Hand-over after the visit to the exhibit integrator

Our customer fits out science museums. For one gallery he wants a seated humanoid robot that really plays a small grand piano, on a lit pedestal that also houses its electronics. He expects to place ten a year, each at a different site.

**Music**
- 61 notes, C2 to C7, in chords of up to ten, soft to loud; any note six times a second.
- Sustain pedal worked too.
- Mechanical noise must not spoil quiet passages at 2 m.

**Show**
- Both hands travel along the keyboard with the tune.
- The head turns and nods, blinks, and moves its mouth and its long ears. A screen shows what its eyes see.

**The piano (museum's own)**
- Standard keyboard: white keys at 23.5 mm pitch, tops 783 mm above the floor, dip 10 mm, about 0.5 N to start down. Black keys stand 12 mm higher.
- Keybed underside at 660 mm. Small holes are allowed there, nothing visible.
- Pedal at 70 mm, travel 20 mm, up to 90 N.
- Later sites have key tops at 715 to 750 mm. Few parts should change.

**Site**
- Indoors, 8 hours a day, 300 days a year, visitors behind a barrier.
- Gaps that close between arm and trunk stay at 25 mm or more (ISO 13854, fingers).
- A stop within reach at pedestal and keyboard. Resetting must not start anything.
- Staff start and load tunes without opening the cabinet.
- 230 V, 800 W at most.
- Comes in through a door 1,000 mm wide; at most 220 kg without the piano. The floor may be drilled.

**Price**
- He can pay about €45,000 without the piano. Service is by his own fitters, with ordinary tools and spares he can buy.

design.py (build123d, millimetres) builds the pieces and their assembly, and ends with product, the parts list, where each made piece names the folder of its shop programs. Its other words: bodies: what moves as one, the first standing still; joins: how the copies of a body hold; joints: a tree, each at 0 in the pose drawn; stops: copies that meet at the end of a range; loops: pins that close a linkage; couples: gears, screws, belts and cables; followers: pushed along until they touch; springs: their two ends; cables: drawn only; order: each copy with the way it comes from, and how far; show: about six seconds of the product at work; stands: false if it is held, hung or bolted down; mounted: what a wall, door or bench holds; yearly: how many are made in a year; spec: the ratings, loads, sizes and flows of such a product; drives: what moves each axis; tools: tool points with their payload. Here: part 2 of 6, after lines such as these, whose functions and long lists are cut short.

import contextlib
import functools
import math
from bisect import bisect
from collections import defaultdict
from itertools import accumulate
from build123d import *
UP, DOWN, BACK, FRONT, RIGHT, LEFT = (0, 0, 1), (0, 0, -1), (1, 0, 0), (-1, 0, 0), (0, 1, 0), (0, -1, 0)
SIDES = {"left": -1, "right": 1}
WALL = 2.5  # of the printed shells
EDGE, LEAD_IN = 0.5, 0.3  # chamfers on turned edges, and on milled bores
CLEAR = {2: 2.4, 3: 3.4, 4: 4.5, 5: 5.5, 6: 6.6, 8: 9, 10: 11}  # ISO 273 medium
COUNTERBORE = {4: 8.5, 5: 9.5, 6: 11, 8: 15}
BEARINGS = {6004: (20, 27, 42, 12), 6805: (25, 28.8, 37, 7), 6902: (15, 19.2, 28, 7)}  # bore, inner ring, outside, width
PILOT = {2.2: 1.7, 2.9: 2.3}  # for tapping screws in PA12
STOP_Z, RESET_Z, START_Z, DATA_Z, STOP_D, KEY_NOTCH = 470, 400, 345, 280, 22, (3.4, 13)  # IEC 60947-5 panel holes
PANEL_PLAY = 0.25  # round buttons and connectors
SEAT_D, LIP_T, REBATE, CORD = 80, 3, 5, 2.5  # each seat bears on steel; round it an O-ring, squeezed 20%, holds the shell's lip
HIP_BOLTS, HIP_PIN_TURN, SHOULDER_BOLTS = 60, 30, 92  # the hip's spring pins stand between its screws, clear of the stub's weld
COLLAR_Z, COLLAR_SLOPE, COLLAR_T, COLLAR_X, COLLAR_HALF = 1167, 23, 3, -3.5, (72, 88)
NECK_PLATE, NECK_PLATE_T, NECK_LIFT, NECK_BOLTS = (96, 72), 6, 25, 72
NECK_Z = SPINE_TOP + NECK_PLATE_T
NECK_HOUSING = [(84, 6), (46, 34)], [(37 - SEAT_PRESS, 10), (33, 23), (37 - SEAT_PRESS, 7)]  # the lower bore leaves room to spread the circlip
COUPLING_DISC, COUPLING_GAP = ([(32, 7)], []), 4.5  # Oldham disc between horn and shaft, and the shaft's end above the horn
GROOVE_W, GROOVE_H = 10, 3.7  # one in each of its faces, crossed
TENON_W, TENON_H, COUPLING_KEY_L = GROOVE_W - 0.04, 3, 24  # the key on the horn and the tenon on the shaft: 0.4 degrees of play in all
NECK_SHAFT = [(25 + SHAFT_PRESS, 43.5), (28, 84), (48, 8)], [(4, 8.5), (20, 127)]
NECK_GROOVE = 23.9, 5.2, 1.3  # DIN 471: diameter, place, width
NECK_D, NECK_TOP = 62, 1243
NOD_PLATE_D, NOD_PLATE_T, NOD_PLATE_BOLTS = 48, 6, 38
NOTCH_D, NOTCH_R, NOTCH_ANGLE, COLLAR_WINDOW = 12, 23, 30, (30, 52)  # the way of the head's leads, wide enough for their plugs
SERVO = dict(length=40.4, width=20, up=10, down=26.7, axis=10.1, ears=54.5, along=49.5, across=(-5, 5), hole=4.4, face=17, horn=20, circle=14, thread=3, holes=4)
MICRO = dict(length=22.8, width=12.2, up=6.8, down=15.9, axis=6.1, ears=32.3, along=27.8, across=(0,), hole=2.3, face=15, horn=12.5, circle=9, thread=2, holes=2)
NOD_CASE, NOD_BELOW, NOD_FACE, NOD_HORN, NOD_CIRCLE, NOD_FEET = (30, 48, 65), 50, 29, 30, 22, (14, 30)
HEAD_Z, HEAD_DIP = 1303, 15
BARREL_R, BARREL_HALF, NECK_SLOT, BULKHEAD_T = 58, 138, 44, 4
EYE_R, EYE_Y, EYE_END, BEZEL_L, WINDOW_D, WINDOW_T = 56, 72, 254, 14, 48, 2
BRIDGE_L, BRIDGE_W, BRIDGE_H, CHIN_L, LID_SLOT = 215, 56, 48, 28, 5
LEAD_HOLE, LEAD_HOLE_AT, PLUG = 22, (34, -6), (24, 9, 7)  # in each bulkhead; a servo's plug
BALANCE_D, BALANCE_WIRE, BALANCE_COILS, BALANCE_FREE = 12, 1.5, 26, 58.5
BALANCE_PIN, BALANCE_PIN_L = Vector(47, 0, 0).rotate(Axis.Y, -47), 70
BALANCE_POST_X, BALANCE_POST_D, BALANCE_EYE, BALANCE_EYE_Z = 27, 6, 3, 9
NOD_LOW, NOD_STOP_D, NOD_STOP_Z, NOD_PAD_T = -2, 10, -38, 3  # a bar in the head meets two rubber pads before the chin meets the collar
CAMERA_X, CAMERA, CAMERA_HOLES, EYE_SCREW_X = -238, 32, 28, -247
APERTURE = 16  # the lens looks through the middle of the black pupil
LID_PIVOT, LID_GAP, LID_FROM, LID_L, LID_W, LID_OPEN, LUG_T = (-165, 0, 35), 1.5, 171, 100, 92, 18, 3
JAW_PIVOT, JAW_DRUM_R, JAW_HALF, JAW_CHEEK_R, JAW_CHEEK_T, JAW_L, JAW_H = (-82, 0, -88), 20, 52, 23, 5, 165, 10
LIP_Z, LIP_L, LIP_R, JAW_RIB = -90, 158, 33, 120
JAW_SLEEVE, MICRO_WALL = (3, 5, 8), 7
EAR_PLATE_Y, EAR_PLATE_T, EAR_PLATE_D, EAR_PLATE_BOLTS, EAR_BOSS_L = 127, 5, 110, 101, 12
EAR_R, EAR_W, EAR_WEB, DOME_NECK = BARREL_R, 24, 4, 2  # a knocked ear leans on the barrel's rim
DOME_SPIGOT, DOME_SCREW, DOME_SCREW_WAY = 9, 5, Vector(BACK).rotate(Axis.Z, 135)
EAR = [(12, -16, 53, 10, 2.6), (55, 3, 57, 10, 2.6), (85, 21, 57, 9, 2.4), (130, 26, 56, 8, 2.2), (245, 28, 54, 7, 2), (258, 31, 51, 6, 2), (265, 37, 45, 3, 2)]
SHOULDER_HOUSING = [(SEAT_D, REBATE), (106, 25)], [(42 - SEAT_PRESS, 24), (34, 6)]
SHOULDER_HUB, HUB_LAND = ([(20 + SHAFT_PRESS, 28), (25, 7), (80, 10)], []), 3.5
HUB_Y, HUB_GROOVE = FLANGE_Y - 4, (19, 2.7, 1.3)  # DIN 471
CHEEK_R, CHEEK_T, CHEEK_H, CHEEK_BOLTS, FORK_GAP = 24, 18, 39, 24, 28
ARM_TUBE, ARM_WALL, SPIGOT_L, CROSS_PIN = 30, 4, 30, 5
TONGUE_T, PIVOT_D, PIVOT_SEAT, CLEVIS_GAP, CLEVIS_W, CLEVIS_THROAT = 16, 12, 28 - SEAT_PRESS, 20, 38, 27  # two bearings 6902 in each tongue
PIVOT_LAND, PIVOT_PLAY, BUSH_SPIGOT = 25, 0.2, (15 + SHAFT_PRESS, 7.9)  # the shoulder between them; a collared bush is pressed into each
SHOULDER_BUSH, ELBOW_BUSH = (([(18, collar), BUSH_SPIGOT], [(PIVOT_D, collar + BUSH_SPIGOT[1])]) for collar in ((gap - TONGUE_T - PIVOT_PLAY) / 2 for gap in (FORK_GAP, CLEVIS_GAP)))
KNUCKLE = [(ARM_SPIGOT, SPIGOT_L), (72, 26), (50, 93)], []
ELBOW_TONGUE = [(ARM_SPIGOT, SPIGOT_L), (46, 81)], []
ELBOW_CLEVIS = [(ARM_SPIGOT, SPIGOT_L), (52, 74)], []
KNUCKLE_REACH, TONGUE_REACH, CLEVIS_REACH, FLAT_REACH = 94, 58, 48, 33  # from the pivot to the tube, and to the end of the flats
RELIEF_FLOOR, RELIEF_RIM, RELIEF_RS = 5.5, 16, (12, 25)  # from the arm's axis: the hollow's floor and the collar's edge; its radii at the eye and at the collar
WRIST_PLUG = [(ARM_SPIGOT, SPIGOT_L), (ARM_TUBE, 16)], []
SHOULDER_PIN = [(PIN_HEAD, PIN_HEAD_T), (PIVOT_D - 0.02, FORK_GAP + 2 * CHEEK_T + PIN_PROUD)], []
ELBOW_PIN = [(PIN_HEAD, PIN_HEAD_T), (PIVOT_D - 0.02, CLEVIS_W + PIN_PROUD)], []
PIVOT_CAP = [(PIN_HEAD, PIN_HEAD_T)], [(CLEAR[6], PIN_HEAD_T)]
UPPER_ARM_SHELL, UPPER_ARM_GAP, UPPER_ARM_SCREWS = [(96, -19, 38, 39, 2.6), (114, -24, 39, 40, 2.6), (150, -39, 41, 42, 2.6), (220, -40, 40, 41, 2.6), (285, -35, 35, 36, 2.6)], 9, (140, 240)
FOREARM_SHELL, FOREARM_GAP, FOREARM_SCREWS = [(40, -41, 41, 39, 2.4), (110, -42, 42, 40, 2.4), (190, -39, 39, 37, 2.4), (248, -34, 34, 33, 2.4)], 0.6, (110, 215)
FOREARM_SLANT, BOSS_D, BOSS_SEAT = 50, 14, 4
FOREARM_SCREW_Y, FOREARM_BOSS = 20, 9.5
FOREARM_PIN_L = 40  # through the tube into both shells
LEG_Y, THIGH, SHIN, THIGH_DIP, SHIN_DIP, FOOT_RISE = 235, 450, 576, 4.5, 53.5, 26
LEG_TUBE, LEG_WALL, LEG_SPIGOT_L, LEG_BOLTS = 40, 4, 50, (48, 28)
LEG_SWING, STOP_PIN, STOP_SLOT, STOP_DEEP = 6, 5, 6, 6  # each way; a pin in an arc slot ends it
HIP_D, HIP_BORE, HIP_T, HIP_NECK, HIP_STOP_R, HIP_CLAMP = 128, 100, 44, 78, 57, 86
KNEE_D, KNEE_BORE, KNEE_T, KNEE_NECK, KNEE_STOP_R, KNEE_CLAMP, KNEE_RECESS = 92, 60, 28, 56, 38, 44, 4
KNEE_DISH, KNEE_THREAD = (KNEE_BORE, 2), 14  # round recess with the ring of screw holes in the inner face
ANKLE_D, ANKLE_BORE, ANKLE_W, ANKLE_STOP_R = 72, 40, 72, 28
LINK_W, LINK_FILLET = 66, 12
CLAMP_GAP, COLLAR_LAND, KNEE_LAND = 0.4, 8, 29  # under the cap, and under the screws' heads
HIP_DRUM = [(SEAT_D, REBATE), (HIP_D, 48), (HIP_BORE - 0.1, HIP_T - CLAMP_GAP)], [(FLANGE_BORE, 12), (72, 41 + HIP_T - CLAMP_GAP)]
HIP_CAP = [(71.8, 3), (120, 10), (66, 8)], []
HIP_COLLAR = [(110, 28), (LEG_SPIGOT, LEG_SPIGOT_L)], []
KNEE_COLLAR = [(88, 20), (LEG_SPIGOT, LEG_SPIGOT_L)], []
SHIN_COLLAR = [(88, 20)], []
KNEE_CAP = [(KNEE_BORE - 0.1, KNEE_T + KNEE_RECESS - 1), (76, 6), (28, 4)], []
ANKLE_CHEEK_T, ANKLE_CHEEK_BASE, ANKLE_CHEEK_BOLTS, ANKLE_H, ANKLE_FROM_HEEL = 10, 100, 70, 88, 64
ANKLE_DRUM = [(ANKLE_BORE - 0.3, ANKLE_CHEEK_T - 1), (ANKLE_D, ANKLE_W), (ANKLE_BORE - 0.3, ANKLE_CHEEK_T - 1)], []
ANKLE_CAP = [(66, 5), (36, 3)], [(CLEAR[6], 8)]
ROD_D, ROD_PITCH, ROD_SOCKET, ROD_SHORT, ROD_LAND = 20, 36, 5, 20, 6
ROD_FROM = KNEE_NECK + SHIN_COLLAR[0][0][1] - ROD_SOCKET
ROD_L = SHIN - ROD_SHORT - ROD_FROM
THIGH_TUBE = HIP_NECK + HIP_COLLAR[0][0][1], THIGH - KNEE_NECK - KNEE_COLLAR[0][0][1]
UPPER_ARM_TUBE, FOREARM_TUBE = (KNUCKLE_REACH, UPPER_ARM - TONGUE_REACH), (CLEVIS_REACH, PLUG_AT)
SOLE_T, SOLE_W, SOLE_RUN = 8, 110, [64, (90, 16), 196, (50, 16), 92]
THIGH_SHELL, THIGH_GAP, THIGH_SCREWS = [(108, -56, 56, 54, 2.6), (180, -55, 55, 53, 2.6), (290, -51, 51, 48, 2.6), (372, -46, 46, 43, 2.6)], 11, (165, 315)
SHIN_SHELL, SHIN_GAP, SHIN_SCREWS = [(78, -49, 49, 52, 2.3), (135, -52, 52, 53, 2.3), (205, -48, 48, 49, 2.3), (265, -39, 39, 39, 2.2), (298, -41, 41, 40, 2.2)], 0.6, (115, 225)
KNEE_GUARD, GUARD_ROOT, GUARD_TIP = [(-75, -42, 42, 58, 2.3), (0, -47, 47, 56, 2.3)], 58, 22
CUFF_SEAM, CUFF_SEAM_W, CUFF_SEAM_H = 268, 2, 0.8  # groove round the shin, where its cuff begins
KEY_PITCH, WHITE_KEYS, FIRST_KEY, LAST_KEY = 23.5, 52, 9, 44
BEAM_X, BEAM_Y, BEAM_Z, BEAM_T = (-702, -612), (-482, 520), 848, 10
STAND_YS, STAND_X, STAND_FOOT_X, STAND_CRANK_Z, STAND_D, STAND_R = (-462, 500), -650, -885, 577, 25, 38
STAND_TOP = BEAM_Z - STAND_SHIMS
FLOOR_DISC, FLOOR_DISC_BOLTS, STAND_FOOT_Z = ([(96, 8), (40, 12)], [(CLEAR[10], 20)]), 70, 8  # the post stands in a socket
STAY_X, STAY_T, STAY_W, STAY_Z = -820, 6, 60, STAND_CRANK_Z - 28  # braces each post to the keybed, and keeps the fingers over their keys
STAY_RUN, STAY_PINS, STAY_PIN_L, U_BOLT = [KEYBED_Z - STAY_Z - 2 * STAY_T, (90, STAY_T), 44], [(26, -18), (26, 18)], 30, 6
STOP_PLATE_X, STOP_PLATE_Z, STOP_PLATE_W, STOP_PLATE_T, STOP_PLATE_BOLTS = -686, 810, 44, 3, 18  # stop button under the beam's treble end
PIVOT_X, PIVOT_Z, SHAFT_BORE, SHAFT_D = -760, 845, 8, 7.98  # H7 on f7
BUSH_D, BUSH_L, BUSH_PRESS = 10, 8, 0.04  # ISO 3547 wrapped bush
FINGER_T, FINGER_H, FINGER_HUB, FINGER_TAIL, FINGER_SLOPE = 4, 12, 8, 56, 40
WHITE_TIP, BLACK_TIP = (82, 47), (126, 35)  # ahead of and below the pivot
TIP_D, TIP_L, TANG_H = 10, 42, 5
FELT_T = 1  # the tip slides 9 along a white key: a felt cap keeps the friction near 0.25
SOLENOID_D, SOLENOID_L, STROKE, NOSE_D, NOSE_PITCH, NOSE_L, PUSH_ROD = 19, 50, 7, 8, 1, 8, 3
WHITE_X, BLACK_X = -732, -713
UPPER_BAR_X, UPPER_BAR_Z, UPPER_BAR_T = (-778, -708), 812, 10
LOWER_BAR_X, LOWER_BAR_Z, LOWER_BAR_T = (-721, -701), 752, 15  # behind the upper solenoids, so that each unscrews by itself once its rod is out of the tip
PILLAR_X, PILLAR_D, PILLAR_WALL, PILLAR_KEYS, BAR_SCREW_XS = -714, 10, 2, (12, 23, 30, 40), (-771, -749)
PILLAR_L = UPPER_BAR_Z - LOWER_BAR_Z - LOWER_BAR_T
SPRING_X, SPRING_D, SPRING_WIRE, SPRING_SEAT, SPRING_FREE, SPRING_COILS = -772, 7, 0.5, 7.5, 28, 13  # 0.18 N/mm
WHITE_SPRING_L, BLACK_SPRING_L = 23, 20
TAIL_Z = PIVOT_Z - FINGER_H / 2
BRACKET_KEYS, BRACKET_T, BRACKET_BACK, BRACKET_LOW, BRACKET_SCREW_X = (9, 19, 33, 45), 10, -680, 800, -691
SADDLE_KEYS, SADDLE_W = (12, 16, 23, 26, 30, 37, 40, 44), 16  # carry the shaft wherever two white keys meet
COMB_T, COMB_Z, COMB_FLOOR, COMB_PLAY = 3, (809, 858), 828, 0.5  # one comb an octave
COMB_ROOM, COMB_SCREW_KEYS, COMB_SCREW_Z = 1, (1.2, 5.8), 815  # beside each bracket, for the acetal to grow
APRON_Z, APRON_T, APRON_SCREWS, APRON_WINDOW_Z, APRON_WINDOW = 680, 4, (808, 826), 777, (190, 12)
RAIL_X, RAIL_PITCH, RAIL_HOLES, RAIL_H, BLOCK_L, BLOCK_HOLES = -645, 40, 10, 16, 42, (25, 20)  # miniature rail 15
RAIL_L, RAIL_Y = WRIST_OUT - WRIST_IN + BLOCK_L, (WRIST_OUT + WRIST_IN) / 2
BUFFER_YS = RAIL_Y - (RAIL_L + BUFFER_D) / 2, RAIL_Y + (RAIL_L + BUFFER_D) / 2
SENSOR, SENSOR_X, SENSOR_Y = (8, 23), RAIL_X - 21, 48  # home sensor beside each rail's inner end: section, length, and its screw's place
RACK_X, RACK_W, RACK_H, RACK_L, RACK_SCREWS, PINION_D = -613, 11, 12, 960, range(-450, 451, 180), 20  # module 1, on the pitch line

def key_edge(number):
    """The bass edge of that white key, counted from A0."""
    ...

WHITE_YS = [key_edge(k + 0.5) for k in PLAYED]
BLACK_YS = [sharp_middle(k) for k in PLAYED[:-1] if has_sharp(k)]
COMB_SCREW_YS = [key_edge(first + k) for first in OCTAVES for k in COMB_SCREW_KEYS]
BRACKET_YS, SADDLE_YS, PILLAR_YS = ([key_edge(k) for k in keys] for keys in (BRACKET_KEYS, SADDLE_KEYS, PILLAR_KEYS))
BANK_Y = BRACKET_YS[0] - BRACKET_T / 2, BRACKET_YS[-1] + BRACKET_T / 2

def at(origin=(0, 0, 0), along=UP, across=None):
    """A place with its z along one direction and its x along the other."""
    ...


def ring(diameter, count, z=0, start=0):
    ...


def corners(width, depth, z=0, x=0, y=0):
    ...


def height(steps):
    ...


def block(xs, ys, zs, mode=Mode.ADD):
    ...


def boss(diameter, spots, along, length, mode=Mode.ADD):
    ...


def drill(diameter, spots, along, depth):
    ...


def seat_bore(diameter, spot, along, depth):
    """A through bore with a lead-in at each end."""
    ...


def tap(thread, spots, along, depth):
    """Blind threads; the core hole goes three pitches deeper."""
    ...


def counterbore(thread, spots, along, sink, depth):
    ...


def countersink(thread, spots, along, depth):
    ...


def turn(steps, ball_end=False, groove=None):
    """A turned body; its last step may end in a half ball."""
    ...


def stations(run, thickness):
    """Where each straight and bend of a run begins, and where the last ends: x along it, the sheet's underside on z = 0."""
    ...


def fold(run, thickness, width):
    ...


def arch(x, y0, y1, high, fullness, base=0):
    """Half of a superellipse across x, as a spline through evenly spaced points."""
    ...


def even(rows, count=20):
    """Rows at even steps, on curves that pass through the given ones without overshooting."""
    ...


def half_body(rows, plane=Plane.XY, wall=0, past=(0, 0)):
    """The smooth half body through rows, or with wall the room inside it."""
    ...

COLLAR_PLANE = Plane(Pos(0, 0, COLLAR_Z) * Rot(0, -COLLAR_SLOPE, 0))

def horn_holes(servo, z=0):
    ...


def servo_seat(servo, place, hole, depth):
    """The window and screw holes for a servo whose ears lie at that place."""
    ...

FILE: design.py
def make_coupling_disc():
    """The horn's key slides in one groove, the shaft's tenon in the other; it fits either way up."""
    (diameter, thick), half = COUPLING_DISC[0][0], GROOVE_W / 2
    with BuildPart() as disc:
        turn(COUPLING_DISC)
        for face in (Plane.YZ, Plane((0, 0, thick), BACK, RIGHT)):
            with BuildSketch(face):
                Polygon((0, 0), (half + LEAD_IN, 0), (half, LEAD_IN), (half, GROOVE_H), (0, GROOVE_H), align=None)
                mirror(about=Plane.YZ)
            extrude(amount=diameter, both=True, mode=Mode.SUBTRACT)
    return disc.part


NOTCHES = {name: Vector(NOTCH_R, 0).rotate(Axis.Z, side * NOTCH_ANGLE) for name, side in SIDES.items()}


def make_neck_shaft():
    with BuildPart() as shaft:
        turn(NECK_SHAFT, groove=NECK_GROOVE)
        for side in (-1, 1):
            block((side * TENON_W / 2, side * NECK_D), (-NECK_D, NECK_D), (0, TENON_H), Mode.SUBTRACT)
        drill(4, ring(NOD_PLATE_BOLTS, 2, height(NECK_SHAFT)), DOWN, NECK_SHAFT[0][-1][1])
        drill(NOTCH_D, [spot + (0, 0, height(NECK_SHAFT)) for spot in NOTCHES.values()], DOWN, NECK_SHAFT[0][-1][1])
    return shaft.part


def make_nod_plate():
    with BuildPart() as plate:
        with BuildSketch():
            Circle(NOD_PLATE_D / 2)
            SlotCenterPoint((BALANCE_POST_X / 2, 0), (BALANCE_POST_X, 0), BALANCE_POST_D + 3)
            with Locations(*NOTCHES.values()):
                Circle(NOTCH_D / 2, mode=Mode.SUBTRACT)
        extrude(amount=NOD_PLATE_T)
        drill(4, [(BALANCE_POST_X, 0, 0)], UP, NOD_PLATE_T)
        drill(CLEAR[4], ring(NOD_PLATE_BOLTS, 2), UP, NOD_PLATE_T)
        countersink(3, corners(*NOD_FEET), UP, NOD_PLATE_T)
    return plate.part


COLLAR_FOOT = NECK_Z + NECK_LIFT + NECK_HOUSING[0][0][1]


def make_neck_collar():
    with BuildPart() as collar:
        with BuildSketch(COLLAR_PLANE.offset(0.5)), Locations((COLLAR_X, 0)):
            Ellipse(*COLLAR_HALF)
        extrude(amount=COLLAR_T)
        drill(COUNTERBORE[4], ring(NECK_BOLTS, 4, COLLAR_FOOT, 45), UP, NECK_TOP - COLLAR_FOOT)  # for the driver
        boss(NECK_D, [(0, 0, COLLAR_FOOT)], UP, NECK_TOP - COLLAR_FOOT)
        boss(NECK_HOUSING[0][0][0], [(0, 0, COLLAR_FOOT)], UP, COLLAR_T)
        drill(NECK_D - 4, [(0, 0, COLLAR_FOOT)], UP, NECK_TOP - COLLAR_FOOT)
        drill(CLEAR[4], ring(NECK_BOLTS, 2, COLLAR_FOOT, 45), UP, COLLAR_T)
        drill(COUNTERBORE[4], ring(NECK_BOLTS, 2, COLLAR_FOOT, 135), UP, COLLAR_T)  # round the two screws that clamp metal only
        block((20, 43), (-COLLAR_WINDOW[0] / 2, COLLAR_WINDOW[0] / 2), (COLLAR_FOOT, COLLAR_FOOT + COLLAR_WINDOW[1]), Mode.SUBTRACT)
    return collar.part


# Head
JAW_SERVO = Pos(JAW_PIVOT) * at((0, MICRO["face"] - JAW_HALF, 0), LEFT, DOWN)
LID_SERVO = Pos(LID_PIVOT) * at((0, MICRO["face"] + LUG_T / 2, 0), LEFT)
CAMERA_SPOTS = [(CAMERA_X, -k * CAMERA_HOLES / 2, k * CAMERA_HOLES / 2) for k in (-1, 1)]
NOD_STOP = Vector(-NOD_CASE[0] / 2 - NOD_PAD_T - NOD_STOP_D / 2, -NOD_FACE, NOD_STOP_Z).rotate(Axis.Y, HEAD_DIP - NOD_LOW)
BALANCE_LOW, BALANCE_HIGH = Vector(BALANCE_POST_X, 0, BALANCE_EYE_Z - NOD_BELOW), BALANCE_PIN.rotate(Axis.Y, -HEAD_DIP)
BALANCE_L = (BALANCE_HIGH - BALANCE_LOW).length + (CROSS_PIN - BALANCE_EYE) / 2  # inside the hooks


def head_form(inset, mode):
    """Barrel, eye tubes, the bridge between them, upper lip and chin: the outside, or with an inset the room inside."""
    x, _, z = JAW_PIVOT
    chin = JAW_HALF - 2 - inset
    boss(2 * (BARREL_R - inset), [(0, -BARREL_HALF, 0)], RIGHT, 2 * BARREL_HALF, mode)
    boss(2 * (EYE_R - inset), [(-EYE_END, k * EYE_Y, 0) for k in (-1, 1)], BACK, EYE_END, mode)
    block((inset - BRIDGE_L, 0), (inset - BRIDGE_W / 2, BRIDGE_W / 2 - inset), (inset - BRIDGE_H / 2, BRIDGE_H / 2 - inset), mode)
    block((x - CHIN_L / 2 + inset, x + CHIN_L / 2 - inset), (-chin, chin), (z, -10), mode)
    boss(2 * (JAW_DRUM_R - inset), [(x, -chin, z)], RIGHT, 2 * chin, mode)
    with BuildSketch(Plane.XY.offset(LIP_Z + inset)) as lip, Locations((x, 0)):
        Rectangle(LIP_L - inset, 2 * chin, align=(Align.MAX, Align.CENTER))
        fillet(lip.vertices().group_by(Axis.X)[0], LIP_R - inset)
    extrude(lip.sketch, -LIP_Z - 18 - 2 * inset, mode=mode)


def make_head_shell():
    x, _, z = JAW_PIVOT
    with BuildPart() as head:
        head_form(0, Mode.ADD)
        head_form(WALL, Mode.SUBTRACT)
        block((-NECK_SLOT, NECK_SLOT), (-NOD_FACE, NOD_FACE), (-BARREL_R - 1, -BRIDGE_H / 2 - 2), Mode.SUBTRACT)
        for side in (-1, 1):
            out, inward = (0, side, 0), (0, -side, 0)
            boss(2 * BARREL_R - WALL, [(0, side * NOD_FACE, 0)], out, BULKHEAD_T)  # bulkhead on the nod servo's horn
            drill(CLEAR[3], [(u, side * NOD_FACE, v) for u, v, _ in ring(NOD_CIRCLE, 4)], out, BULKHEAD_T)
            drill(LEAD_HOLE, [(LEAD_HOLE_AT[0], side * NOD_FACE, LEAD_HOLE_AT[1])], out, BULKHEAD_T)
            drill(CROSS_PIN, [BALANCE_PIN + (0, side * NOD_FACE, 0)], out, BULKHEAD_T)
            spots = [(u, side * EAR_PLATE_Y, v) for u, v, _ in ring(EAR_PLATE_BOLTS, 3)]
            boss(12, spots, inward, EAR_BOSS_L)
            drill(PILOT[2.9], spots, inward, EAR_BOSS_L)
            block((-EYE_END, LID_PIVOT[0] + 10), (side * EYE_Y - LID_SLOT / 2, side * EYE_Y + LID_SLOT / 2), (EYE_R - 6, EYE_R + 1), Mode.SUBTRACT)
            drill(3.2, [(EYE_SCREW_X, side * EYE_Y, -EYE_R - 1)], UP, 5)
            drill(6.5, [(EYE_SCREW_X, side * EYE_Y, -EYE_R - 1)], UP, 1.5)
        boss(NOD_STOP_D, [NOD_STOP], RIGHT, 2 * NOD_FACE)
        seat = MICRO["face"] - JAW_HALF
        boss(2 * JAW_DRUM_R - WALL, [(x, seat, z)], RIGHT, MICRO_WALL)  # wall for the jaw servo
        block((x - CHIN_L / 2 + 1, x + CHIN_L / 2 - 1), (seat, seat + MICRO_WALL), (z, z + 26))
        drill(26, [(x, seat, z)], LEFT, MICRO["face"])
        block((x - 7, x + 7), (-JAW_HALF, seat), (z, z + 22.5), Mode.SUBTRACT)
        servo_seat(MICRO, JAW_SERVO, PILOT[2.2], MICRO_WALL)
        boss(12, [(x, JAW_HALF - 2, z)], LEFT, 12)
        drill(PILOT[2.9], [(x, JAW_HALF - 2, z)], LEFT, 10)
    return head.part


def make_balance_spring():
    inside = BALANCE_D - 2 * BALANCE_WIRE
    with BuildPart() as spring:
        boss(BALANCE_D + 0.1, [(0, 0, inside * 0.75)], UP, BALANCE_L - 1.5 * inside)
        drill(inside - 0.1, [(0, 0, 0)], UP, BALANCE_L)
        with Locations(*[at((0, 0, z), RIGHT) for z in (inside / 2, BALANCE_L - inside / 2)]):
            Torus((BALANCE_D - BALANCE_WIRE) / 2, BALANCE_WIRE / 2)
    return spring.part


def make_eye_insert():
    """Bezel and eyeball, with the web that carries the eyelid's servo."""
    bore, lip = EYE_R - WALL - 0.3, EYE_R - 6
    seat = BEZEL_L - WINDOW_T
    with BuildPart() as eye:
        with BuildSketch(Plane((-EYE_END, 0, 0), DOWN, RIGHT)):
            with BuildLine():
                Polyline((lip - 2, 5.5), (lip, 5.5), (lip, BEZEL_L), (EYE_R - 3, BEZEL_L), (EYE_R, BEZEL_L - 4), (EYE_R, 0), (bore, 0), (bore, -13), (bore - 1, -14), (lip, -14), (lip, 2))
                RadiusArc((lip, 2), (WINDOW_D / 2, seat - WALL), -110)
                Polyline((WINDOW_D / 2, seat - WALL), (9, seat - WALL), (9, seat), (WINDOW_D / 2 + 0.3, seat), (WINDOW_D / 2 + 0.3, BEZEL_L))
                RadiusArc((lip - 2, 5.5), (WINDOW_D / 2 + 0.3, BEZEL_L), -110)
            make_face()
        revolve(axis=Axis.X)
        web = LID_SERVO.position.Y
        block((-EYE_END - 4, LID_PIVOT[0] + 14), (web, web + MICRO_WALL), (LID_PIVOT[2] - 11, LID_PIVOT[2] + 12.5))
        servo_seat(MICRO, LID_SERVO, PILOT[2.2], MICRO_WALL)
        block((-EYE_END - 1, -LID_FROM - 30), (0.3 - LID_SLOT / 2, LID_SLOT / 2 - 0.3), (bore - 1.5, EYE_R - 0.2))  # key that closes the lug's slot
        boss(6, CAMERA_SPOTS, FRONT, EYE_END + CAMERA_X + seat - 1)
        drill(PILOT[2.2], CAMERA_SPOTS, FRONT, 7)
        boss(8, [(EYE_SCREW_X, 0, 1 - bore)], UP, 7)
        drill(PILOT[2.9], [(EYE_SCREW_X, 0, -EYE_R)], UP, 12)
    return eye.part


def make_eye_window():
    with BuildPart() as window:
        boss(WINDOW_D, [(0, 0, 0)], UP, WINDOW_T)
        drill(APERTURE, [(0, 0, 0)], UP, WINDOW_T)
    return window.part


def make_eyelid():
    """Drawn shut, about the eye's axis."""
    x, _, z = LID_PIVOT
    inner = EYE_R + LID_GAP
    with BuildPart() as lid:
        boss(2 * (inner + WALL), [(-LID_FROM - LID_L - 1, 0, 0)], BACK, LID_L + 2)
        drill(2 * inner, [(-LID_FROM - LID_L - 1, 0, 0)], BACK, LID_L + 2)
        with BuildSketch() as outline:
            with Locations((-LID_FROM - LID_L / 2, 0)):
                Rectangle(LID_L, LID_W)
            fillet(outline.vertices().group_by(Axis.X)[-1], 42)
            fillet(outline.vertices().group_by(Axis.X)[0], 16)
        extrude(amount=2 * EYE_R, mode=Mode.INTERSECT)
        with BuildSketch(Plane.XZ):
            Polygon((x - 6, z - 4), (x + 4, z + 6), (-LID_FROM - 3, inner + 1), (-LID_FROM - 24, inner + 1), align=None)
            with Locations((x, z)):
                Circle(MICRO["horn"] / 2 + 2.5)
                with Locations(*horn_holes(MICRO)):
                    Circle(CLEAR[2] / 2, mode=Mode.SUBTRACT)
        extrude(amount=LUG_T / 2, both=True)
    return lid.part


def make_jaw():
    half = JAW_HALF + JAW_CHEEK_T
    floor = LIP_Z - JAW_PIVOT[2] - 0.6 - JAW_H
    with BuildPart() as jaw:
        for inset, mode in ((0, Mode.ADD), (2, Mode.SUBTRACT)):
            with BuildSketch(Plane.XY.offset(floor + inset)) as outline:
                Rectangle(JAW_L - inset, 2 * (half - inset), align=(Align.MAX, Align.CENTER))
                fillet(outline.vertices().group_by(Axis.X)[0], LIP_R + JAW_L - LIP_L - inset)
            extrude(amount=JAW_H, mode=mode)
        block((-JAW_DRUM_R - 1, 1), (-JAW_HALF, JAW_HALF), (floor, 0), Mode.SUBTRACT)
        for side in (-1, 1):
            with BuildSketch(Plane.XZ.offset(side * JAW_HALF)):
                Circle(JAW_CHEEK_R)
                Polygon((-JAW_RIB, floor), (0, floor), (0, 14), (-JAW_RIB, floor + JAW_H), align=None)
            extrude(amount=side * JAW_CHEEK_T)
        drill(JAW_SLEEVE[1] + 0.4, [(0, JAW_HALF, 0)], RIGHT, JAW_CHEEK_T)
        spots = [(0, -half, u) for u, _, _ in horn_holes(MICRO)]
        drill(CLEAR[2], spots, RIGHT, JAW_CHEEK_T)
        drill(16, [(0, -half, 0)], RIGHT, JAW_CHEEK_T - LUG_T)
    return jaw.part


def make_ear_plate():
    with BuildPart() as plate:
        boss(EAR_PLATE_D, [(0, 0, 0)], UP, EAR_PLATE_T)
        servo_seat(SERVO, Pos(0, 0, EAR_PLATE_T), 4, EAR_PLATE_T)
        drill(CLEAR[3], ring(EAR_PLATE_BOLTS, 3), UP, EAR_PLATE_T)
    return plate.part


def make_ear():
    with BuildPart() as ear:
        add(Solid.make_loft([Wire([arch(x, a, b, high, n), arch(x, a, b, -high, n)]) for x, a, b, high, n in even(EAR, 36)]))
        Cylinder(EAR_R, EAR_W, rotation=(0, 0, 180))
        for side in (-1, 1):
            drill(2 * (EAR_R - WALL), [(0, 0, side * EAR_WEB / 2)], (0, 0, side), EAR_W)
            for out in (DOME_SCREW_WAY, -DOME_SCREW_WAY):  # on both faces, so that one ear serves left and right
                spot = out * (EAR_R + 1) + (0, 0, side * (EAR_W / 2 - DOME_SCREW))
                drill(3.2, [spot], -out, 5)
                drill(6.5, [spot], -out, 1.5)
        drill(CLEAR[3], horn_holes(SERVO, -EAR_WEB / 2), UP, EAR_WEB)
    return ear.part


def make_ear_dome():
    spigot, inner = EAR_R - WALL - 0.2, EAR_R - WALL
    with BuildPart() as dome:
        with BuildSketch(Plane.XZ):
            with BuildLine():
                CenterArc((0, DOME_NECK), EAR_R, 0, 90)
                CenterArc((0, DOME_NECK), inner, 0, 90)
                Line((0, DOME_NECK + inner), (0, DOME_NECK + EAR_R))
                Polyline((EAR_R, DOME_NECK), (EAR_R, 0), (spigot, 0), (spigot, 1 - DOME_SPIGOT), (spigot - 0.8, -DOME_SPIGOT), (spigot - 2, -DOME_SPIGOT), (spigot - 2, DOME_NECK), (inner, DOME_NECK))
            make_face()
        revolve(axis=Axis.Z)
        for k in (-1, 1):
            boss(7, [(0, k * (spigot - 1), -DOME_SCREW)], (0, -k, 0), 8)
            drill(PILOT[2.9], [(0, k * EAR_R, -DOME_SCREW)], (0, -k, 0), 13)
    return dome.part


# Arms
def make_shoulder_housing():
    with BuildPart() as housing:
        turn(SHOULDER_HOUSING)
        counterbore(5, ring(SHOULDER_BOLTS, 6, height(SHOULDER_HOUSING)), DOWN, 7, height(SHOULDER_HOUSING))
    return housing.part


def make_shoulder_hub():
    thick = SHOULDER_HUB[0][-1][1]
    with BuildPart() as hub:
        turn(SHOULDER_HUB, groove=HUB_GROOVE)
        split(bisect_by=Plane.XZ.offset(CHEEK_R), keep=Keep.BOTTOM)  # flush with the cheeks under the arm
        counterbore(6, corners(FORK_GAP + CHEEK_T, CHEEK_BOLTS, height(SHOULDER_HUB) - thick), UP, thick - HUB_LAND, thick)
    return hub.part


def make_fork_cheek():
    with BuildPart() as cheek:
        with BuildSketch():
            Circle(CHEEK_R)
            Rectangle(CHEEK_H, 2 * CHEEK_R, align=(Align.MIN, Align.CENTER))
        extrude(amount=CHEEK_T)
        seat_bore(PIVOT_D, (0, 0, 0), UP, CHEEK_T)
        tap(6, [(CHEEK_H, k * CHEEK_BOLTS / 2, CHEEK_T / 2) for k in (-1, 1)], FRONT, 15)
    return cheek.part


def link_end(steps, across, bore, pin_way=RIGHT, land=0):
    """A ball-ended fitting with two flats, a pivot bore along x and a pinned spigot; land: the bore between two bearings. Gives the pivot's height."""
    r = steps[0][-1][0] / 2
    pivot = height(steps) - r
    turn(steps, ball_end=True)
    for side in (-1, 1):
        block((side * across / 2, side * (r + 1)), (-r - 1, r + 1), (pivot - FLAT_REACH, pivot + r), Mode.SUBTRACT)
    seat_bore(bore, (-across / 2, 0, pivot), BACK, across)
    if land:
        wide = across - 2 * BEARINGS[6902][3]
        boss(bore + 2, [(-wide / 2, 0, pivot)], BACK, wide)
        drill(land, [(-wide / 2, 0, pivot)], BACK, wide)
    drill(CROSS_PIN, [Vector(0, 0, SPIGOT_L / 2) - Vector(pin_way) * r], pin_way, 2 * r)
    return pivot


def knuckle_relief():
    """About the pivot, with the arm along -x and the trunk toward +y. The eye is left round, so its gap to the hub never closes."""
    near, far = RELIEF_RS
    centre = Vector(-math.sqrt((CHEEK_R + near) ** 2 - (RELIEF_FLOOR + near) ** 2), RELIEF_FLOOR + near)
    touch, rise = centre.normalized() * CHEEK_R, math.sqrt(far ** 2 - (far + RELIEF_FLOOR - RELIEF_RIM) ** 2) - KNUCKLE_REACH
    with BuildSketch() as relief:
        with BuildLine():
            RadiusArc(touch, (0, CHEEK_R), CHEEK_R)
            RadiusArc(touch, (centre.X, RELIEF_FLOOR), near)
            Line((centre.X, RELIEF_FLOOR), (rise, RELIEF_FLOOR))
            RadiusArc((rise, RELIEF_FLOOR), (rise - far, RELIEF_FLOOR + far), far)
            FilletPolyline((rise - far, RELIEF_FLOOR + far), (rise - far, 56), (CHEEK_R, 56), (CHEEK_R, CHEEK_R), (0, CHEEK_R), radius=near)
        make_face()
    return relief.sketch


def make_shoulder_knuckle():
    relief = knuckle_relief()
    with BuildPart() as knuckle:
        pivot = link_end(KNUCKLE, TONGUE_T, PIVOT_SEAT, BACK, PIVOT_LAND)
        extrude(at((0, 0, pivot), FRONT, UP) * relief, KNUCKLE[0][1][0], both=True, mode=Mode.SUBTRACT)
    return knuckle.part


def make_elbow_tongue():
    with BuildPart() as tongue:
        link_end(ELBOW_TONGUE, TONGUE_T, PIVOT_SEAT, land=PIVOT_LAND)
    return tongue.part


def make_elbow_clevis():
    with BuildPart() as clevis:
        pivot = link_end(ELBOW_CLEVIS, CLEVIS_W, PIVOT_D)
        block((-CLEVIS_GAP / 2, CLEVIS_GAP / 2), (-30, 30), (pivot - CLEVIS_THROAT, pivot + 30), Mode.SUBTRACT)
    return clevis.part


def make_shoulder_bush():
    with BuildPart() as bush:
        turn(SHOULDER_BUSH)
    return bush.part


def make_elbow_bush():
    with BuildPart() as bush:
        turn(ELBOW_BUSH)
    return bush.part

def make_shoulder_pin():
    with BuildPart() as pin:
        turn(SHOULDER_PIN)
        tap(6, [(0, 0, height(SHOULDER_PIN))], DOWN, 11)
    return pin.part


def make_elbow_pin():
    with BuildPart() as pin:
        turn(ELBOW_PIN)
        tap(6, [(0, 0, height(ELBOW_PIN))], DOWN, 11)
    return pin.part


def make_pivot_cap():
    with BuildPart() as cap:
        turn(PIVOT_CAP)
    return cap.part


def make_wrist_plug():
    with BuildPart() as plug:
        turn(WRIST_PLUG)
        tap(10, [(0, 0, height(WRIST_PLUG))], DOWN, 17)
        drill(CROSS_PIN, [(-ARM_TUBE / 2, 0, SPIGOT_L / 2)], BACK, ARM_TUBE)
    return plug.part


def link_tube(diameter, wall, span, screws, screw_way, hole=4):
    """A limb's tube along z from its joint, with a pin hole at each end and holes for its shells' screws or pin."""
    boss(diameter, [(0, 0, span[0])], UP, span[1] - span[0])
    drill(diameter - 2 * wall, [(0, 0, span[0])], UP, span[1] - span[0])
    drill(CROSS_PIN, [(-diameter, 0, span[0] + SPIGOT_L / 2), (-diameter, 0, span[1] - SPIGOT_L / 2)], BACK, 2 * diameter)
    drill(hole, [Vector(0, 0, z) - Vector(screw_way) * diameter for z in screws], screw_way, 2 * diameter)


def make_upper_arm_tube():
    with BuildPart() as tube:
        link_tube(ARM_TUBE, ARM_WALL, UPPER_ARM_TUBE, UPPER_ARM_SCREWS, BACK)
    return tube.part


def make_forearm_tube():
    with BuildPart() as tube:
        link_tube(ARM_TUBE, ARM_WALL, FOREARM_TUBE, FOREARM_SCREWS[:1], RIGHT, CROSS_PIN)
    return tube.part


def limb_shell(rows, gap, screws, core, lines=(0,), past=(-WALL, -WALL)):
    """Half of a limb's cover along x, whose bosses sit on the tube or rods of diameter core."""
    plane = Plane.XY.offset(gap / 2)
    spots = [(x, y, core / 2 - 3) for x in screws for y in lines]
    with BuildPart(mode=Mode.PRIVATE) as room:
        add(half_body(rows, plane, WALL, past))
        drill(BOSS_D, spots, UP, 80)
    add(half_body(rows, plane))
    add(room.part, mode=Mode.SUBTRACT)
    drill(core, [(screws[0] - BOSS_D, y, 0) for y in lines], BACK, screws[1] - screws[0] + 2 * BOSS_D)
    drill(core + 1, [(x - 2 * WALL, y, 0) for x in (rows[0][0], rows[-1][0]) for y in lines], BACK, 4 * WALL)
    drill(CLEAR[4], spots, UP, 80)
    drill(COUNTERBORE[4], [(x, y, core / 2 + BOSS_SEAT) for x, y, _ in spots], UP, 80)


def make_upper_arm_shell():
    with BuildPart() as shell:
        limb_shell(UPPER_ARM_SHELL, UPPER_ARM_GAP, UPPER_ARM_SCREWS, ARM_TUBE)
    return shell.part


def make_mirrored_upper_arm_shell():
    other = make_upper_arm_shell()
    with BuildPart() as shell:
        mirror(other, Plane.XZ)
    return shell.part


FOREARM_SPOTS = [(x, k * FOREARM_SCREW_Y, BOSS_SEAT) for x in FOREARM_SCREWS for k in (-1, 1)]


def forearm_shell(hand, inner):
    """Half of a forearm's cover, pinned to the tube. Four screws from the inner half draw both onto it; hand: the side to which the elbow end slants."""
    plane, start, reach = Plane.XY.offset(FOREARM_GAP / 2), FOREARM_SHELL[0][0], FOREARM_SHELL[0][2] + 2
    saddles, spots = [(x, 0, ARM_TUBE / 2 - 3) for x in FOREARM_SCREWS], [(x, y, 0) for x, y, _ in FOREARM_SPOTS]
    with BuildPart(mode=Mode.PRIVATE) as room:
        add(half_body(FOREARM_SHELL, plane, WALL, (1, -WALL)))
        drill(BOSS_D, saddles, UP, reach)
        drill(FOREARM_BOSS, spots, UP, reach)
    add(half_body(FOREARM_SHELL, plane))
    add(room.part, mode=Mode.SUBTRACT)
    drill(ARM_TUBE, [(start, 0, 0)], BACK, FOREARM_SCREWS[1] + BOSS_D - start)
    drill(ARM_TUBE + 1, [(FOREARM_SHELL[-1][0] - 2 * WALL, 0, 0)], BACK, 4 * WALL)
    drill(CLEAR[CROSS_PIN], [(FOREARM_SCREWS[0], 0, 0)], UP, FOREARM_PIN_L / 2 + 1)
    with BuildSketch() as slant:
        Polygon((start - 2, -hand * reach), (start + 1, -hand * reach), (start + FOREARM_SLANT, hand * reach), (start - 2, hand * reach), align=None)
    extrude(slant.sketch, reach, dir=UP, mode=Mode.SUBTRACT)
    if inner:
        drill(3.2, spots, UP, reach)
        drill(6.5, FOREARM_SPOTS, UP, reach)
    else:
        drill(PILOT[2.9], spots, UP, 15)


def make_left_inner_forearm_shell():
    with BuildPart() as shell:
        forearm_shell(1, inner=True)
    return shell.part


def make_left_outer_forearm_shell():
    with BuildPart() as shell:
        forearm_shell(-1, inner=False)
    return shell.part


def make_right_inner_forearm_shell():
    left = make_left_inner_forearm_shell()
    with BuildPart() as shell:
        mirror(left, Plane.XZ)
    return shell.part


def make_right_outer_forearm_shell():
    left = make_left_outer_forearm_shell()
    with BuildPart() as shell:
        mirror(left, Plane.XZ)
    return shell.part


# Legs
def link_plate(diameter, neck, thickness):
    """A joint's disc with its neck along x, tapped for the limb's collar."""
    with BuildSketch() as outline:
        Circle(diameter / 2)
        Rectangle(neck, LINK_W, align=(Align.MIN, Align.CENTER))
        fillet(outline.vertices().filter_by_position(Axis.X, 1, neck - 1), LINK_FILLET)
    extrude(outline.sketch, thickness)
    levels = [thickness / 2] if thickness <= LEG_BOLTS[1] else [(thickness + k * LEG_BOLTS[1]) / 2 for k in (-1, 1)]
    tap(6, [(neck, k * LEG_BOLTS[0] / 2, z) for k in (-1, 1) for z in levels], FRONT, 14)


def stop_slot(radius, angle, z, depth):
    """The arc in which a joint's stop pin swings."""
    swing = LEG_SWING - math.degrees((STOP_SLOT - STOP_PIN) / 2 / radius)
    with BuildSketch(Plane.XY.offset(z)) as slot:
        with BuildLine(mode=Mode.PRIVATE):
            path = CenterArc((0, 0), radius, angle - swing, 2 * swing)
        SlotArc(path, STOP_SLOT)
    extrude(slot.sketch, depth, dir=UP, mode=Mode.SUBTRACT)


HIP_FACE = REBATE + HIP_DRUM[0][1][1]


def make_hip_drum():
    with BuildPart() as drum:
        turn(HIP_DRUM)
        drill(CLEAR[6], ring(HIP_BOLTS, 4), UP, HIP_DRUM[1][0][1])
        drill(STOP_PIN, ring(HIP_BOLTS, 4, start=HIP_PIN_TURN), UP, HIP_DRUM[1][0][1])
        tap(6, ring(HIP_CLAMP, 8, height(HIP_DRUM)), DOWN, 14)
        drill(STOP_PIN, [(HIP_STOP_R, 0, HIP_FACE)], DOWN, HIP_FACE)
    return drum.part


def make_hip_eye():
    with BuildPart() as eye:
        link_plate(HIP_D, HIP_NECK, HIP_T)
        seat_bore(HIP_BORE, (0, 0, 0), UP, HIP_T)
        stop_slot(HIP_STOP_R, 0, 0, STOP_DEEP)
    return eye.part


def make_hip_cap():
    with BuildPart() as cap:
        turn(HIP_CAP)
        counterbore(6, ring(HIP_CLAMP, 8, 13), DOWN, 6, 10)
        tap(6, [(0, 0, height(HIP_CAP))], DOWN, 10)  # for a puller
    return cap.part


def make_hip_collar():
    thick = HIP_COLLAR[0][0][1]
    with BuildPart() as collar:
        turn(HIP_COLLAR)
        counterbore(6, corners(*LEG_BOLTS, thick), DOWN, thick - COLLAR_LAND, thick)
        drill(CROSS_PIN, [(-LEG_TUBE / 2, 0, thick + SPIGOT_L / 2)], BACK, LEG_TUBE)
    return collar.part


def make_knee_collar():
    thick = KNEE_COLLAR[0][0][1]
    with BuildPart() as collar:
        turn(KNEE_COLLAR)
        counterbore(6, corners(*LEG_BOLTS, thick)[1::2], DOWN, thick - COLLAR_LAND, thick)
        drill(CROSS_PIN, [(-LEG_TUBE / 2, 0, thick + SPIGOT_L / 2)], BACK, LEG_TUBE)
    return collar.part


def make_thigh_tube():
    with BuildPart() as tube:
        link_tube(LEG_TUBE, LEG_WALL, THIGH_TUBE, THIGH_SCREWS, BACK)
    return tube.part


def make_thigh_shell():
    with BuildPart() as shell:
        limb_shell(THIGH_SHELL, THIGH_GAP, THIGH_SCREWS, LEG_TUBE)
    return shell.part


def make_inner_knee_plate():
    with BuildPart() as plate:
        link_plate(KNEE_D, KNEE_NECK, KNEE_T)
        drill(KNEE_BORE, [(0, 0, KNEE_T)], DOWN, KNEE_RECESS)
        drill(KNEE_DISH[0], [(0, 0, 0)], UP, KNEE_DISH[1])
        drill(5, ring(KNEE_CLAMP, 6), UP, KNEE_T)
        drill(COUNTERBORE[4], ring(KNEE_CLAMP, 6), UP, KNEE_T - KNEE_RECESS - KNEE_THREAD)
        drill(STOP_PIN, [(-KNEE_STOP_R, 0, 0)], UP, KNEE_T)
    return plate.part


def make_outer_knee_plate():
    with BuildPart() as plate:
        link_plate(KNEE_D, KNEE_NECK, KNEE_T)
        seat_bore(KNEE_BORE, (0, 0, 0), UP, KNEE_T)
        for side in (-1, 1):  # one slot for the left knee, one for the right
            stop_slot(KNEE_STOP_R, side * (SHIN_DIP - THIGH_DIP), 0, STOP_DEEP)
    return plate.part


def make_knee_cap():
    face = KNEE_CAP[0][0][1] + KNEE_CAP[0][1][1]
    with BuildPart() as cap:
        turn(KNEE_CAP)
        counterbore(5, ring(KNEE_CLAMP, 6, face), DOWN, face - KNEE_LAND, face)
    return cap.part


def make_shin_collar():
    thick = height(SHIN_COLLAR)
    with BuildPart() as collar:
        turn(SHIN_COLLAR)
        counterbore(6, corners(*LEG_BOLTS, thick)[1::2], DOWN, thick - COLLAR_LAND, thick)
        counterbore(8, ring(ROD_PITCH, 2, 0, 90), UP, thick - ROD_SOCKET - ROD_LAND, thick)
        drill(ROD_D + 0.2, ring(ROD_PITCH, 2, thick, 90), DOWN, ROD_SOCKET)
    return collar.part


def make_shin_rod():
    with BuildPart() as rod:
        boss(ROD_D, [(0, 0, 0)], UP, ROD_L)
        tap(8, [(0, 0, 0)], UP, 16)
        tap(8, [(0, 0, ROD_L)], DOWN, 16)
        drill(4, [(-ROD_D, 0, z - ROD_FROM) for z in SHIN_SCREWS], BACK, 2 * ROD_D)
    return rod.part


def cuff_seam(rows):
    with BuildPart(mode=Mode.PRIVATE) as skin:
        block((CUFF_SEAM, CUFF_SEAM + CUFF_SEAM_W), (-KNEE_D, KNEE_D), (0, KNEE_D))
        add(half_body(rows, Plane.XY.offset(SHIN_GAP / 2), CUFF_SEAM_H), mode=Mode.SUBTRACT)
    add(skin.part, mode=Mode.SUBTRACT)


def make_shin_shell():
    tip, root = KNEE_GUARD[0][0], SHIN_SHELL[0][0]
    with BuildPart() as shell:
        limb_shell(KNEE_GUARD + SHIN_SHELL, SHIN_GAP, SHIN_SCREWS, ROD_D, (-ROD_PITCH / 2, ROD_PITCH / 2), (1, -WALL))
        cuff_seam(KNEE_GUARD + SHIN_SHELL)
        with BuildSketch():
            Polygon((tip - 1, GUARD_TIP / 2), (root, GUARD_ROOT / 2), (root, 60), (tip - 1, 60), align=None)
            mirror(about=Plane.XZ)
        extrude(amount=70, dir=UP, mode=Mode.SUBTRACT)
    return shell.part


def make_calf_shell():
    with BuildPart() as shell:
        limb_shell(SHIN_SHELL, SHIN_GAP, SHIN_SCREWS, ROD_D, (-ROD_PITCH / 2, ROD_PITCH / 2), (1, -WALL))
        cuff_seam(SHIN_SHELL)
    return shell.part


def make_ankle_drum():
    """The shin rods come in along x."""
    top = height(ANKLE_DRUM)
    levels = [(top + k * ROD_PITCH) / 2 for k in (-1, 1)]
    with BuildPart() as drum:
        turn(ANKLE_DRUM)
        drill(ROD_D + 0.2, [(ROD_SHORT, 0, z) for z in levels], BACK, ANKLE_D)
        counterbore(8, [(-ANKLE_D, 0, z) for z in levels], BACK, ANKLE_D + ROD_SHORT - ROD_LAND, ANKLE_D + ROD_SHORT)
        tap(6, [(0, 0, 0)], UP, 13)
        tap(6, [(0, 0, top)], DOWN, 13)
        drill(STOP_PIN, [(0, ANKLE_STOP_R, (top + ANKLE_W) / 2)], DOWN, 11)
    return drum.part


def make_ankle_cheek():
    """x points to the toe, y away from the sole."""
    with BuildPart() as cheek:
        with BuildSketch():
            with BuildLine():
                toe = Vector(ANKLE_CHEEK_BASE / 2, -ANKLE_H)
                touch = toe.normalized().rotate(Axis.Z, math.degrees(math.acos(ANKLE_D / 2 / toe.length))) * ANKLE_D / 2
                Polyline((-touch.X, touch.Y), (-toe.X, toe.Y), toe, touch)
                ThreePointArc(touch, (0, ANKLE_D / 2), (-touch.X, touch.Y))
            make_face()
        extrude(amount=ANKLE_CHEEK_T)
        seat_bore(ANKLE_BORE, (0, 0, 0), UP, ANKLE_CHEEK_T)
        stop_slot(ANKLE_STOP_R, 270 - SHIN_DIP - FOOT_RISE, 0, ANKLE_CHEEK_T)
        tap(5, [(k * ANKLE_CHEEK_BOLTS / 2, -ANKLE_H, ANKLE_CHEEK_T / 2) for k in (-1, 1)], RIGHT, 14)
    return cheek.part


def make_ankle_cap():
    with BuildPart() as cap:
        turn(ANKLE_CAP)
    return cap.part


SOLE_FLAT = stations(SOLE_RUN, SOLE_T)[2]
SOLE_SCREWS = corners(ANKLE_CHEEK_BOLTS, ANKLE_W + ANKLE_CHEEK_T, x=ANKLE_FROM_HEEL)


def make_sole():
    with BuildPart() as sole:
        fold(SOLE_RUN, SOLE_T, SOLE_W)
        countersink(5, [(SOLE_FLAT * Pos(spot)).position for spot in SOLE_SCREWS], Plane(SOLE_FLAT).z_dir, SOLE_T)
    return sole.part


# Stand and finger bank
def make_floor_disc():
    with BuildPart() as disc:
        turn(FLOOR_DISC)
        countersink(10, [(0, 0, 0)], UP, height(FLOOR_DISC))
        drill(STAND_D + 0.1, [(0, 0, STAND_FOOT_Z)], UP, height(FLOOR_DISC))
        drill(CLEAR[8], ring(FLOOR_DISC_BOLTS, 4, start=45), UP, height(FLOOR_DISC))  # for the site's floor anchors
    return disc.part


def make_stand_post():
    reach, foot = STAND_X - STAND_FOOT_X, STAND_FOOT_Z
    with BuildPart() as post:
        with BuildLine():
            FilletPolyline((0, 0, foot), (0, 0, STAND_CRANK_Z), (reach, 0, STAND_CRANK_Z), (reach, 0, STAND_TOP), radius=STAND_R)
        with BuildSketch(Plane.XY.offset(foot)):
            Circle(STAND_D / 2)
        sweep()
        tap(10, [(0, 0, foot)], UP, 25)
        tap(10, [(reach, 0, STAND_TOP)], DOWN, 23)
    return post.part


STAY_FLANGE = stations(STAY_RUN, STAY_T)[2]
STAYS = [at((STAY_X, y + STAND_D / 2, STAY_Z), RIGHT, UP) for y in STAND_YS]
U_BOLT_LEGS = [(STAND_CRANK_Z - STAY_Z + k * (STAND_D + U_BOLT) / 2, 0, STAY_T) for k in (-1, 1)]


def make_keybed_stay():
    with BuildPart() as stay:
        fold(STAY_RUN, STAY_T, STAY_W)
        drill(CLEAR[U_BOLT], U_BOLT_LEGS, DOWN, STAY_T)
        with BuildSketch(Plane(STAY_FLANGE)), Locations(*STAY_PINS):
            Circle(CROSS_PIN / 2)
        extrude(amount=STAY_T, mode=Mode.SUBTRACT)
    return stay.part


BEAM_STOP = at((STOP_PLATE_X, BEAM_Y[1] + STOP_PLATE_T, STOP_PLATE_Z), RIGHT, FRONT)
STOP_PLATE_SCREWS = [(k * STOP_PLATE_BOLTS / 2, BEAM_Z + BEAM_T / 2 - STOP_PLATE_Z, 0) for k in (-1, 1)]


def make_stop_plate():
    """About the stop button's seat."""
    with BuildPart() as plate:
        with BuildSketch():
            with Locations((0, -STOP_PLATE_W / 2)):
                RectangleRounded(STOP_PLATE_W, BEAM_Z + BEAM_T - STOP_PLATE_Z + STOP_PLATE_W / 2, 3, align=(Align.CENTER, Align.MIN))
            Circle(STOP_D / 2 + PANEL_PLAY, mode=Mode.SUBTRACT)
        extrude(amount=-STOP_PLATE_T)
        drill(CLEAR[4], STOP_PLATE_SCREWS, DOWN, STOP_PLATE_T)
    return plate.part


RAIL_SCREWS = [side * RAIL_Y + (k - (RAIL_HOLES - 1) / 2) * RAIL_PITCH for side in (-1, 1) for k in range(RAIL_HOLES)]


def make_beam():
    with BuildPart() as beam:
        block(BEAM_X, BEAM_Y, (0, BEAM_T))
        countersink(10, [(STAND_X, y, BEAM_T) for y in STAND_YS], DOWN, BEAM_T)
        countersink(5, [(BRACKET_SCREW_X, y, BEAM_T) for y in BRACKET_YS], DOWN, BEAM_T)
        drill(3, [(RAIL_X, y, 0) for y in RAIL_SCREWS] + [(RACK_X - RACK_W / 2 - 1, y, 0) for y in RACK_SCREWS], UP, BEAM_T)
        drill(4, [(RAIL_X, side * y, 0) for side in (-1, 1) for y in BUFFER_YS], UP, BEAM_T)
        drill(3, [(SENSOR_X, side * SENSOR_Y, 0) for side in (-1, 1)], UP, BEAM_T)
        tap(4, [(STOP_PLATE_X + x, BEAM_Y[1], BEAM_T / 2) for x, _, _ in STOP_PLATE_SCREWS], LEFT, 11)
    return beam.part


def make_bank_bracket():
    seat, top, step, knee = UPPER_BAR_Z + UPPER_BAR_T, BEAM_Z + BEAM_T, BEAM_X[0] - 0.5, UPPER_BAR_X[1] + 2 * COMB_T
    with BuildPart() as bracket:
        with BuildSketch(Plane.XZ) as outline:
            Polygon((UPPER_BAR_X[0], seat), (knee, seat), (knee + 4, BRACKET_LOW), (BRACKET_BACK, BRACKET_LOW), (BRACKET_BACK, BEAM_Z),
                    (step, BEAM_Z), (step, top), (UPPER_BAR_X[0], top), align=None)
            fillet(outline.vertices().group_by(Axis.X)[0].sort_by(Axis.Y)[-1], 12)
        extrude(amount=BRACKET_T / 2, both=True)
        drill(SHAFT_BORE, [(PIVOT_X, -BRACKET_T / 2, PIVOT_Z)], RIGHT, BRACKET_T)
        drill(4, [(PIVOT_X, 0, top)], DOWN, top - PIVOT_Z)
        tap(5, [(x, 0, seat) for x in BAR_SCREW_XS], UP, 12)
        tap(5, [(BRACKET_SCREW_X, 0, BEAM_Z)], DOWN, 12)
        tap(4, [(BRACKET_BACK, 0, z) for z in APRON_SCREWS], FRONT, 11)
    return bracket.part


def make_shaft_saddle():
    tall = PIVOT_Z - UPPER_BAR_Z - UPPER_BAR_T
    with BuildPart() as saddle:
        with BuildSketch(Plane.XZ):
            Circle(SADDLE_W / 2)
            Rectangle(SADDLE_W, tall, align=(Align.CENTER, Align.MAX))
            Circle(SHAFT_BORE / 2, mode=Mode.SUBTRACT)
        extrude(amount=BRACKET_T / 2, both=True)
        tap(5, [(0, 0, -tall)], UP, 12)
    return saddle.part


BAR_SCREWS = [(x, y, 0) for x in BAR_SCREW_XS for y in BRACKET_YS] + [(PIVOT_X, y, 0) for y in SADDLE_YS]


def make_upper_solenoid_bar():
    with BuildPart() as bar:
        block(UPPER_BAR_X, BANK_Y, (0, UPPER_BAR_T))
        drill(NOSE_D, [(WHITE_X, y, 0) for y in WHITE_YS], UP, UPPER_BAR_T)
        drill(PUSH_ROD + 0.6, [(BLACK_X, y, 0) for y in BLACK_YS], UP, UPPER_BAR_T)
        for ys, fitted in ((WHITE_YS, WHITE_SPRING_L), (BLACK_YS, BLACK_SPRING_L)):
            drill(SPRING_SEAT, [(SPRING_X, y, TAIL_Z - fitted - UPPER_BAR_Z) for y in ys], UP, UPPER_BAR_T)
        drill(CLEAR[5], BAR_SCREWS, UP, UPPER_BAR_T)
        drill(5, [(PILLAR_X, y, 0) for y in PILLAR_YS], UP, UPPER_BAR_T)
        for x, way in zip(UPPER_BAR_X, (BACK, FRONT)):
            tap(3, [(x, y, COMB_SCREW_Z - UPPER_BAR_Z) for y in COMB_SCREW_YS], way, 6)
    return bar.part


def make_lower_solenoid_bar():
    with BuildPart() as bar:
        block(LOWER_BAR_X, BANK_Y, (0, LOWER_BAR_T))
        drill(NOSE_D, [(BLACK_X, y, 0) for y in BLACK_YS], UP, LOWER_BAR_T)
        drill(CLEAR[5], [(PILLAR_X, y, 0) for y in PILLAR_YS], UP, LOWER_BAR_T)
    return bar.part


def make_bar_pillar():
    with BuildPart() as pillar:
        boss(PILLAR_D, [(0, 0, 0)], UP, PILLAR_L)
        drill(PILLAR_D - 2 * PILLAR_WALL, [(0, 0, 0)], UP, PILLAR_L)
    return pillar.part


def finger(tip):
    """A lever in the xy plane about its pivot: tail to +x, the tang for the fingertip sloping down to -x."""
    slope = Vector(1, 0).rotate(Axis.Z, FINGER_SLOPE)
    end, across, half = Vector(-tip[0], -tip[1]), slope.rotate(Axis.Z, 90) * TANG_H / 2, FINGER_H / 2
    upper, lower = end + across, end - across
    with BuildSketch() as outline:
        Polygon(upper, lower, lower + slope * (-half - lower.Y) / slope.Y, (FINGER_TAIL, -half), (FINGER_TAIL, half),
                upper + slope * (half - upper.Y) / slope.Y - (10, 0), upper + slope * (TIP_L + 1), align=None)
        Circle(FINGER_HUB)
        with Locations((SPRING_X - PIVOT_X, -half)):
            SlotOverall(8, 3, rotation=90)  # nib in the spring
        Circle(BUSH_D / 2, mode=Mode.SUBTRACT)
    extrude(outline.sketch, FINGER_T / 2, both=True)


def make_white_key_finger():
    with BuildPart() as lever:
        finger(WHITE_TIP)
    return lever.part


def make_black_key_finger():
    with BuildPart() as lever:
        finger(BLACK_TIP)
    return lever.part


def make_fingertip():
    with BuildPart() as tip:
        with BuildSketch(Plane.XZ):
            with BuildLine():
                Polyline((TIP_D / 2, 0), (TIP_D / 2 + 0.4, TIP_L), (0, TIP_L), (0, -TIP_D / 2))
                CenterArc((0, 0), TIP_D / 2, -90, 90)
            make_face()
        revolve(axis=Axis.Z)
        block((-TANG_H / 2, TANG_H / 2), (-FINGER_T / 2, FINGER_T / 2), (0, TIP_L), Mode.SUBTRACT)
    return tip.part


def make_felt_cap():
    with BuildPart() as cap:
        Sphere(TIP_D / 2 + FELT_T)
        Sphere(TIP_D / 2, mode=Mode.SUBTRACT)
        split(bisect_by=Plane.XY)
    return cap.part


def finger_spring(fitted):
    boss(SPRING_D, [(0, 0, 0)], UP, fitted)
    drill(SPRING_D - 2 * SPRING_WIRE, [(0, 0, 0)], UP, fitted)


def make_finger_spring():
    with BuildPart() as spring:
        finger_spring(WHITE_SPRING_L)
    return spring.part


def make_black_finger_spring():
    with BuildPart() as spring:
        finger_spring(BLACK_SPRING_L)
    return spring.part


def comb(keys):
    """Guides the fingers over so many white keys, from the bass edge of a C."""
    end, clear = keys * KEY_PITCH, BRACKET_T / 2 + COMB_ROOM
    slots = [u for y in WHITE_YS + BLACK_YS if (u := y - key_edge(FIRST_KEY)) < end - clear]
    with BuildSketch() as outline:
        with Locations((clear, COMB_Z[0])):
            Rectangle(end - 2 * clear, COMB_Z[1] - COMB_Z[0], align=Align.MIN)
        with Locations(*[(u, COMB_FLOOR) for u in slots]):
            Rectangle(FINGER_T + COMB_PLAY, 40, align=(Align.CENTER, Align.MIN), mode=Mode.SUBTRACT)
        with Locations((3 * KEY_PITCH, UPPER_BAR_Z + UPPER_BAR_T - COMB_ROOM)):  # for a bracket between E and F
            Rectangle(2 * clear, 40, align=(Align.CENTER, Align.MIN), mode=Mode.SUBTRACT)
        with Locations(*[(k * KEY_PITCH, COMB_SCREW_Z) for k in COMB_SCREW_KEYS]):
            SlotCenterToCenter(0.6, CLEAR[3], mode=Mode.SUBTRACT)  # acetal grows more than the bar
    extrude(outline.sketch, COMB_T)


def make_finger_comb():
    with BuildPart() as guide:
        comb(7)
    return guide.part


def make_treble_comb():
    with BuildPart() as guide:
        comb(8)
    return guide.part
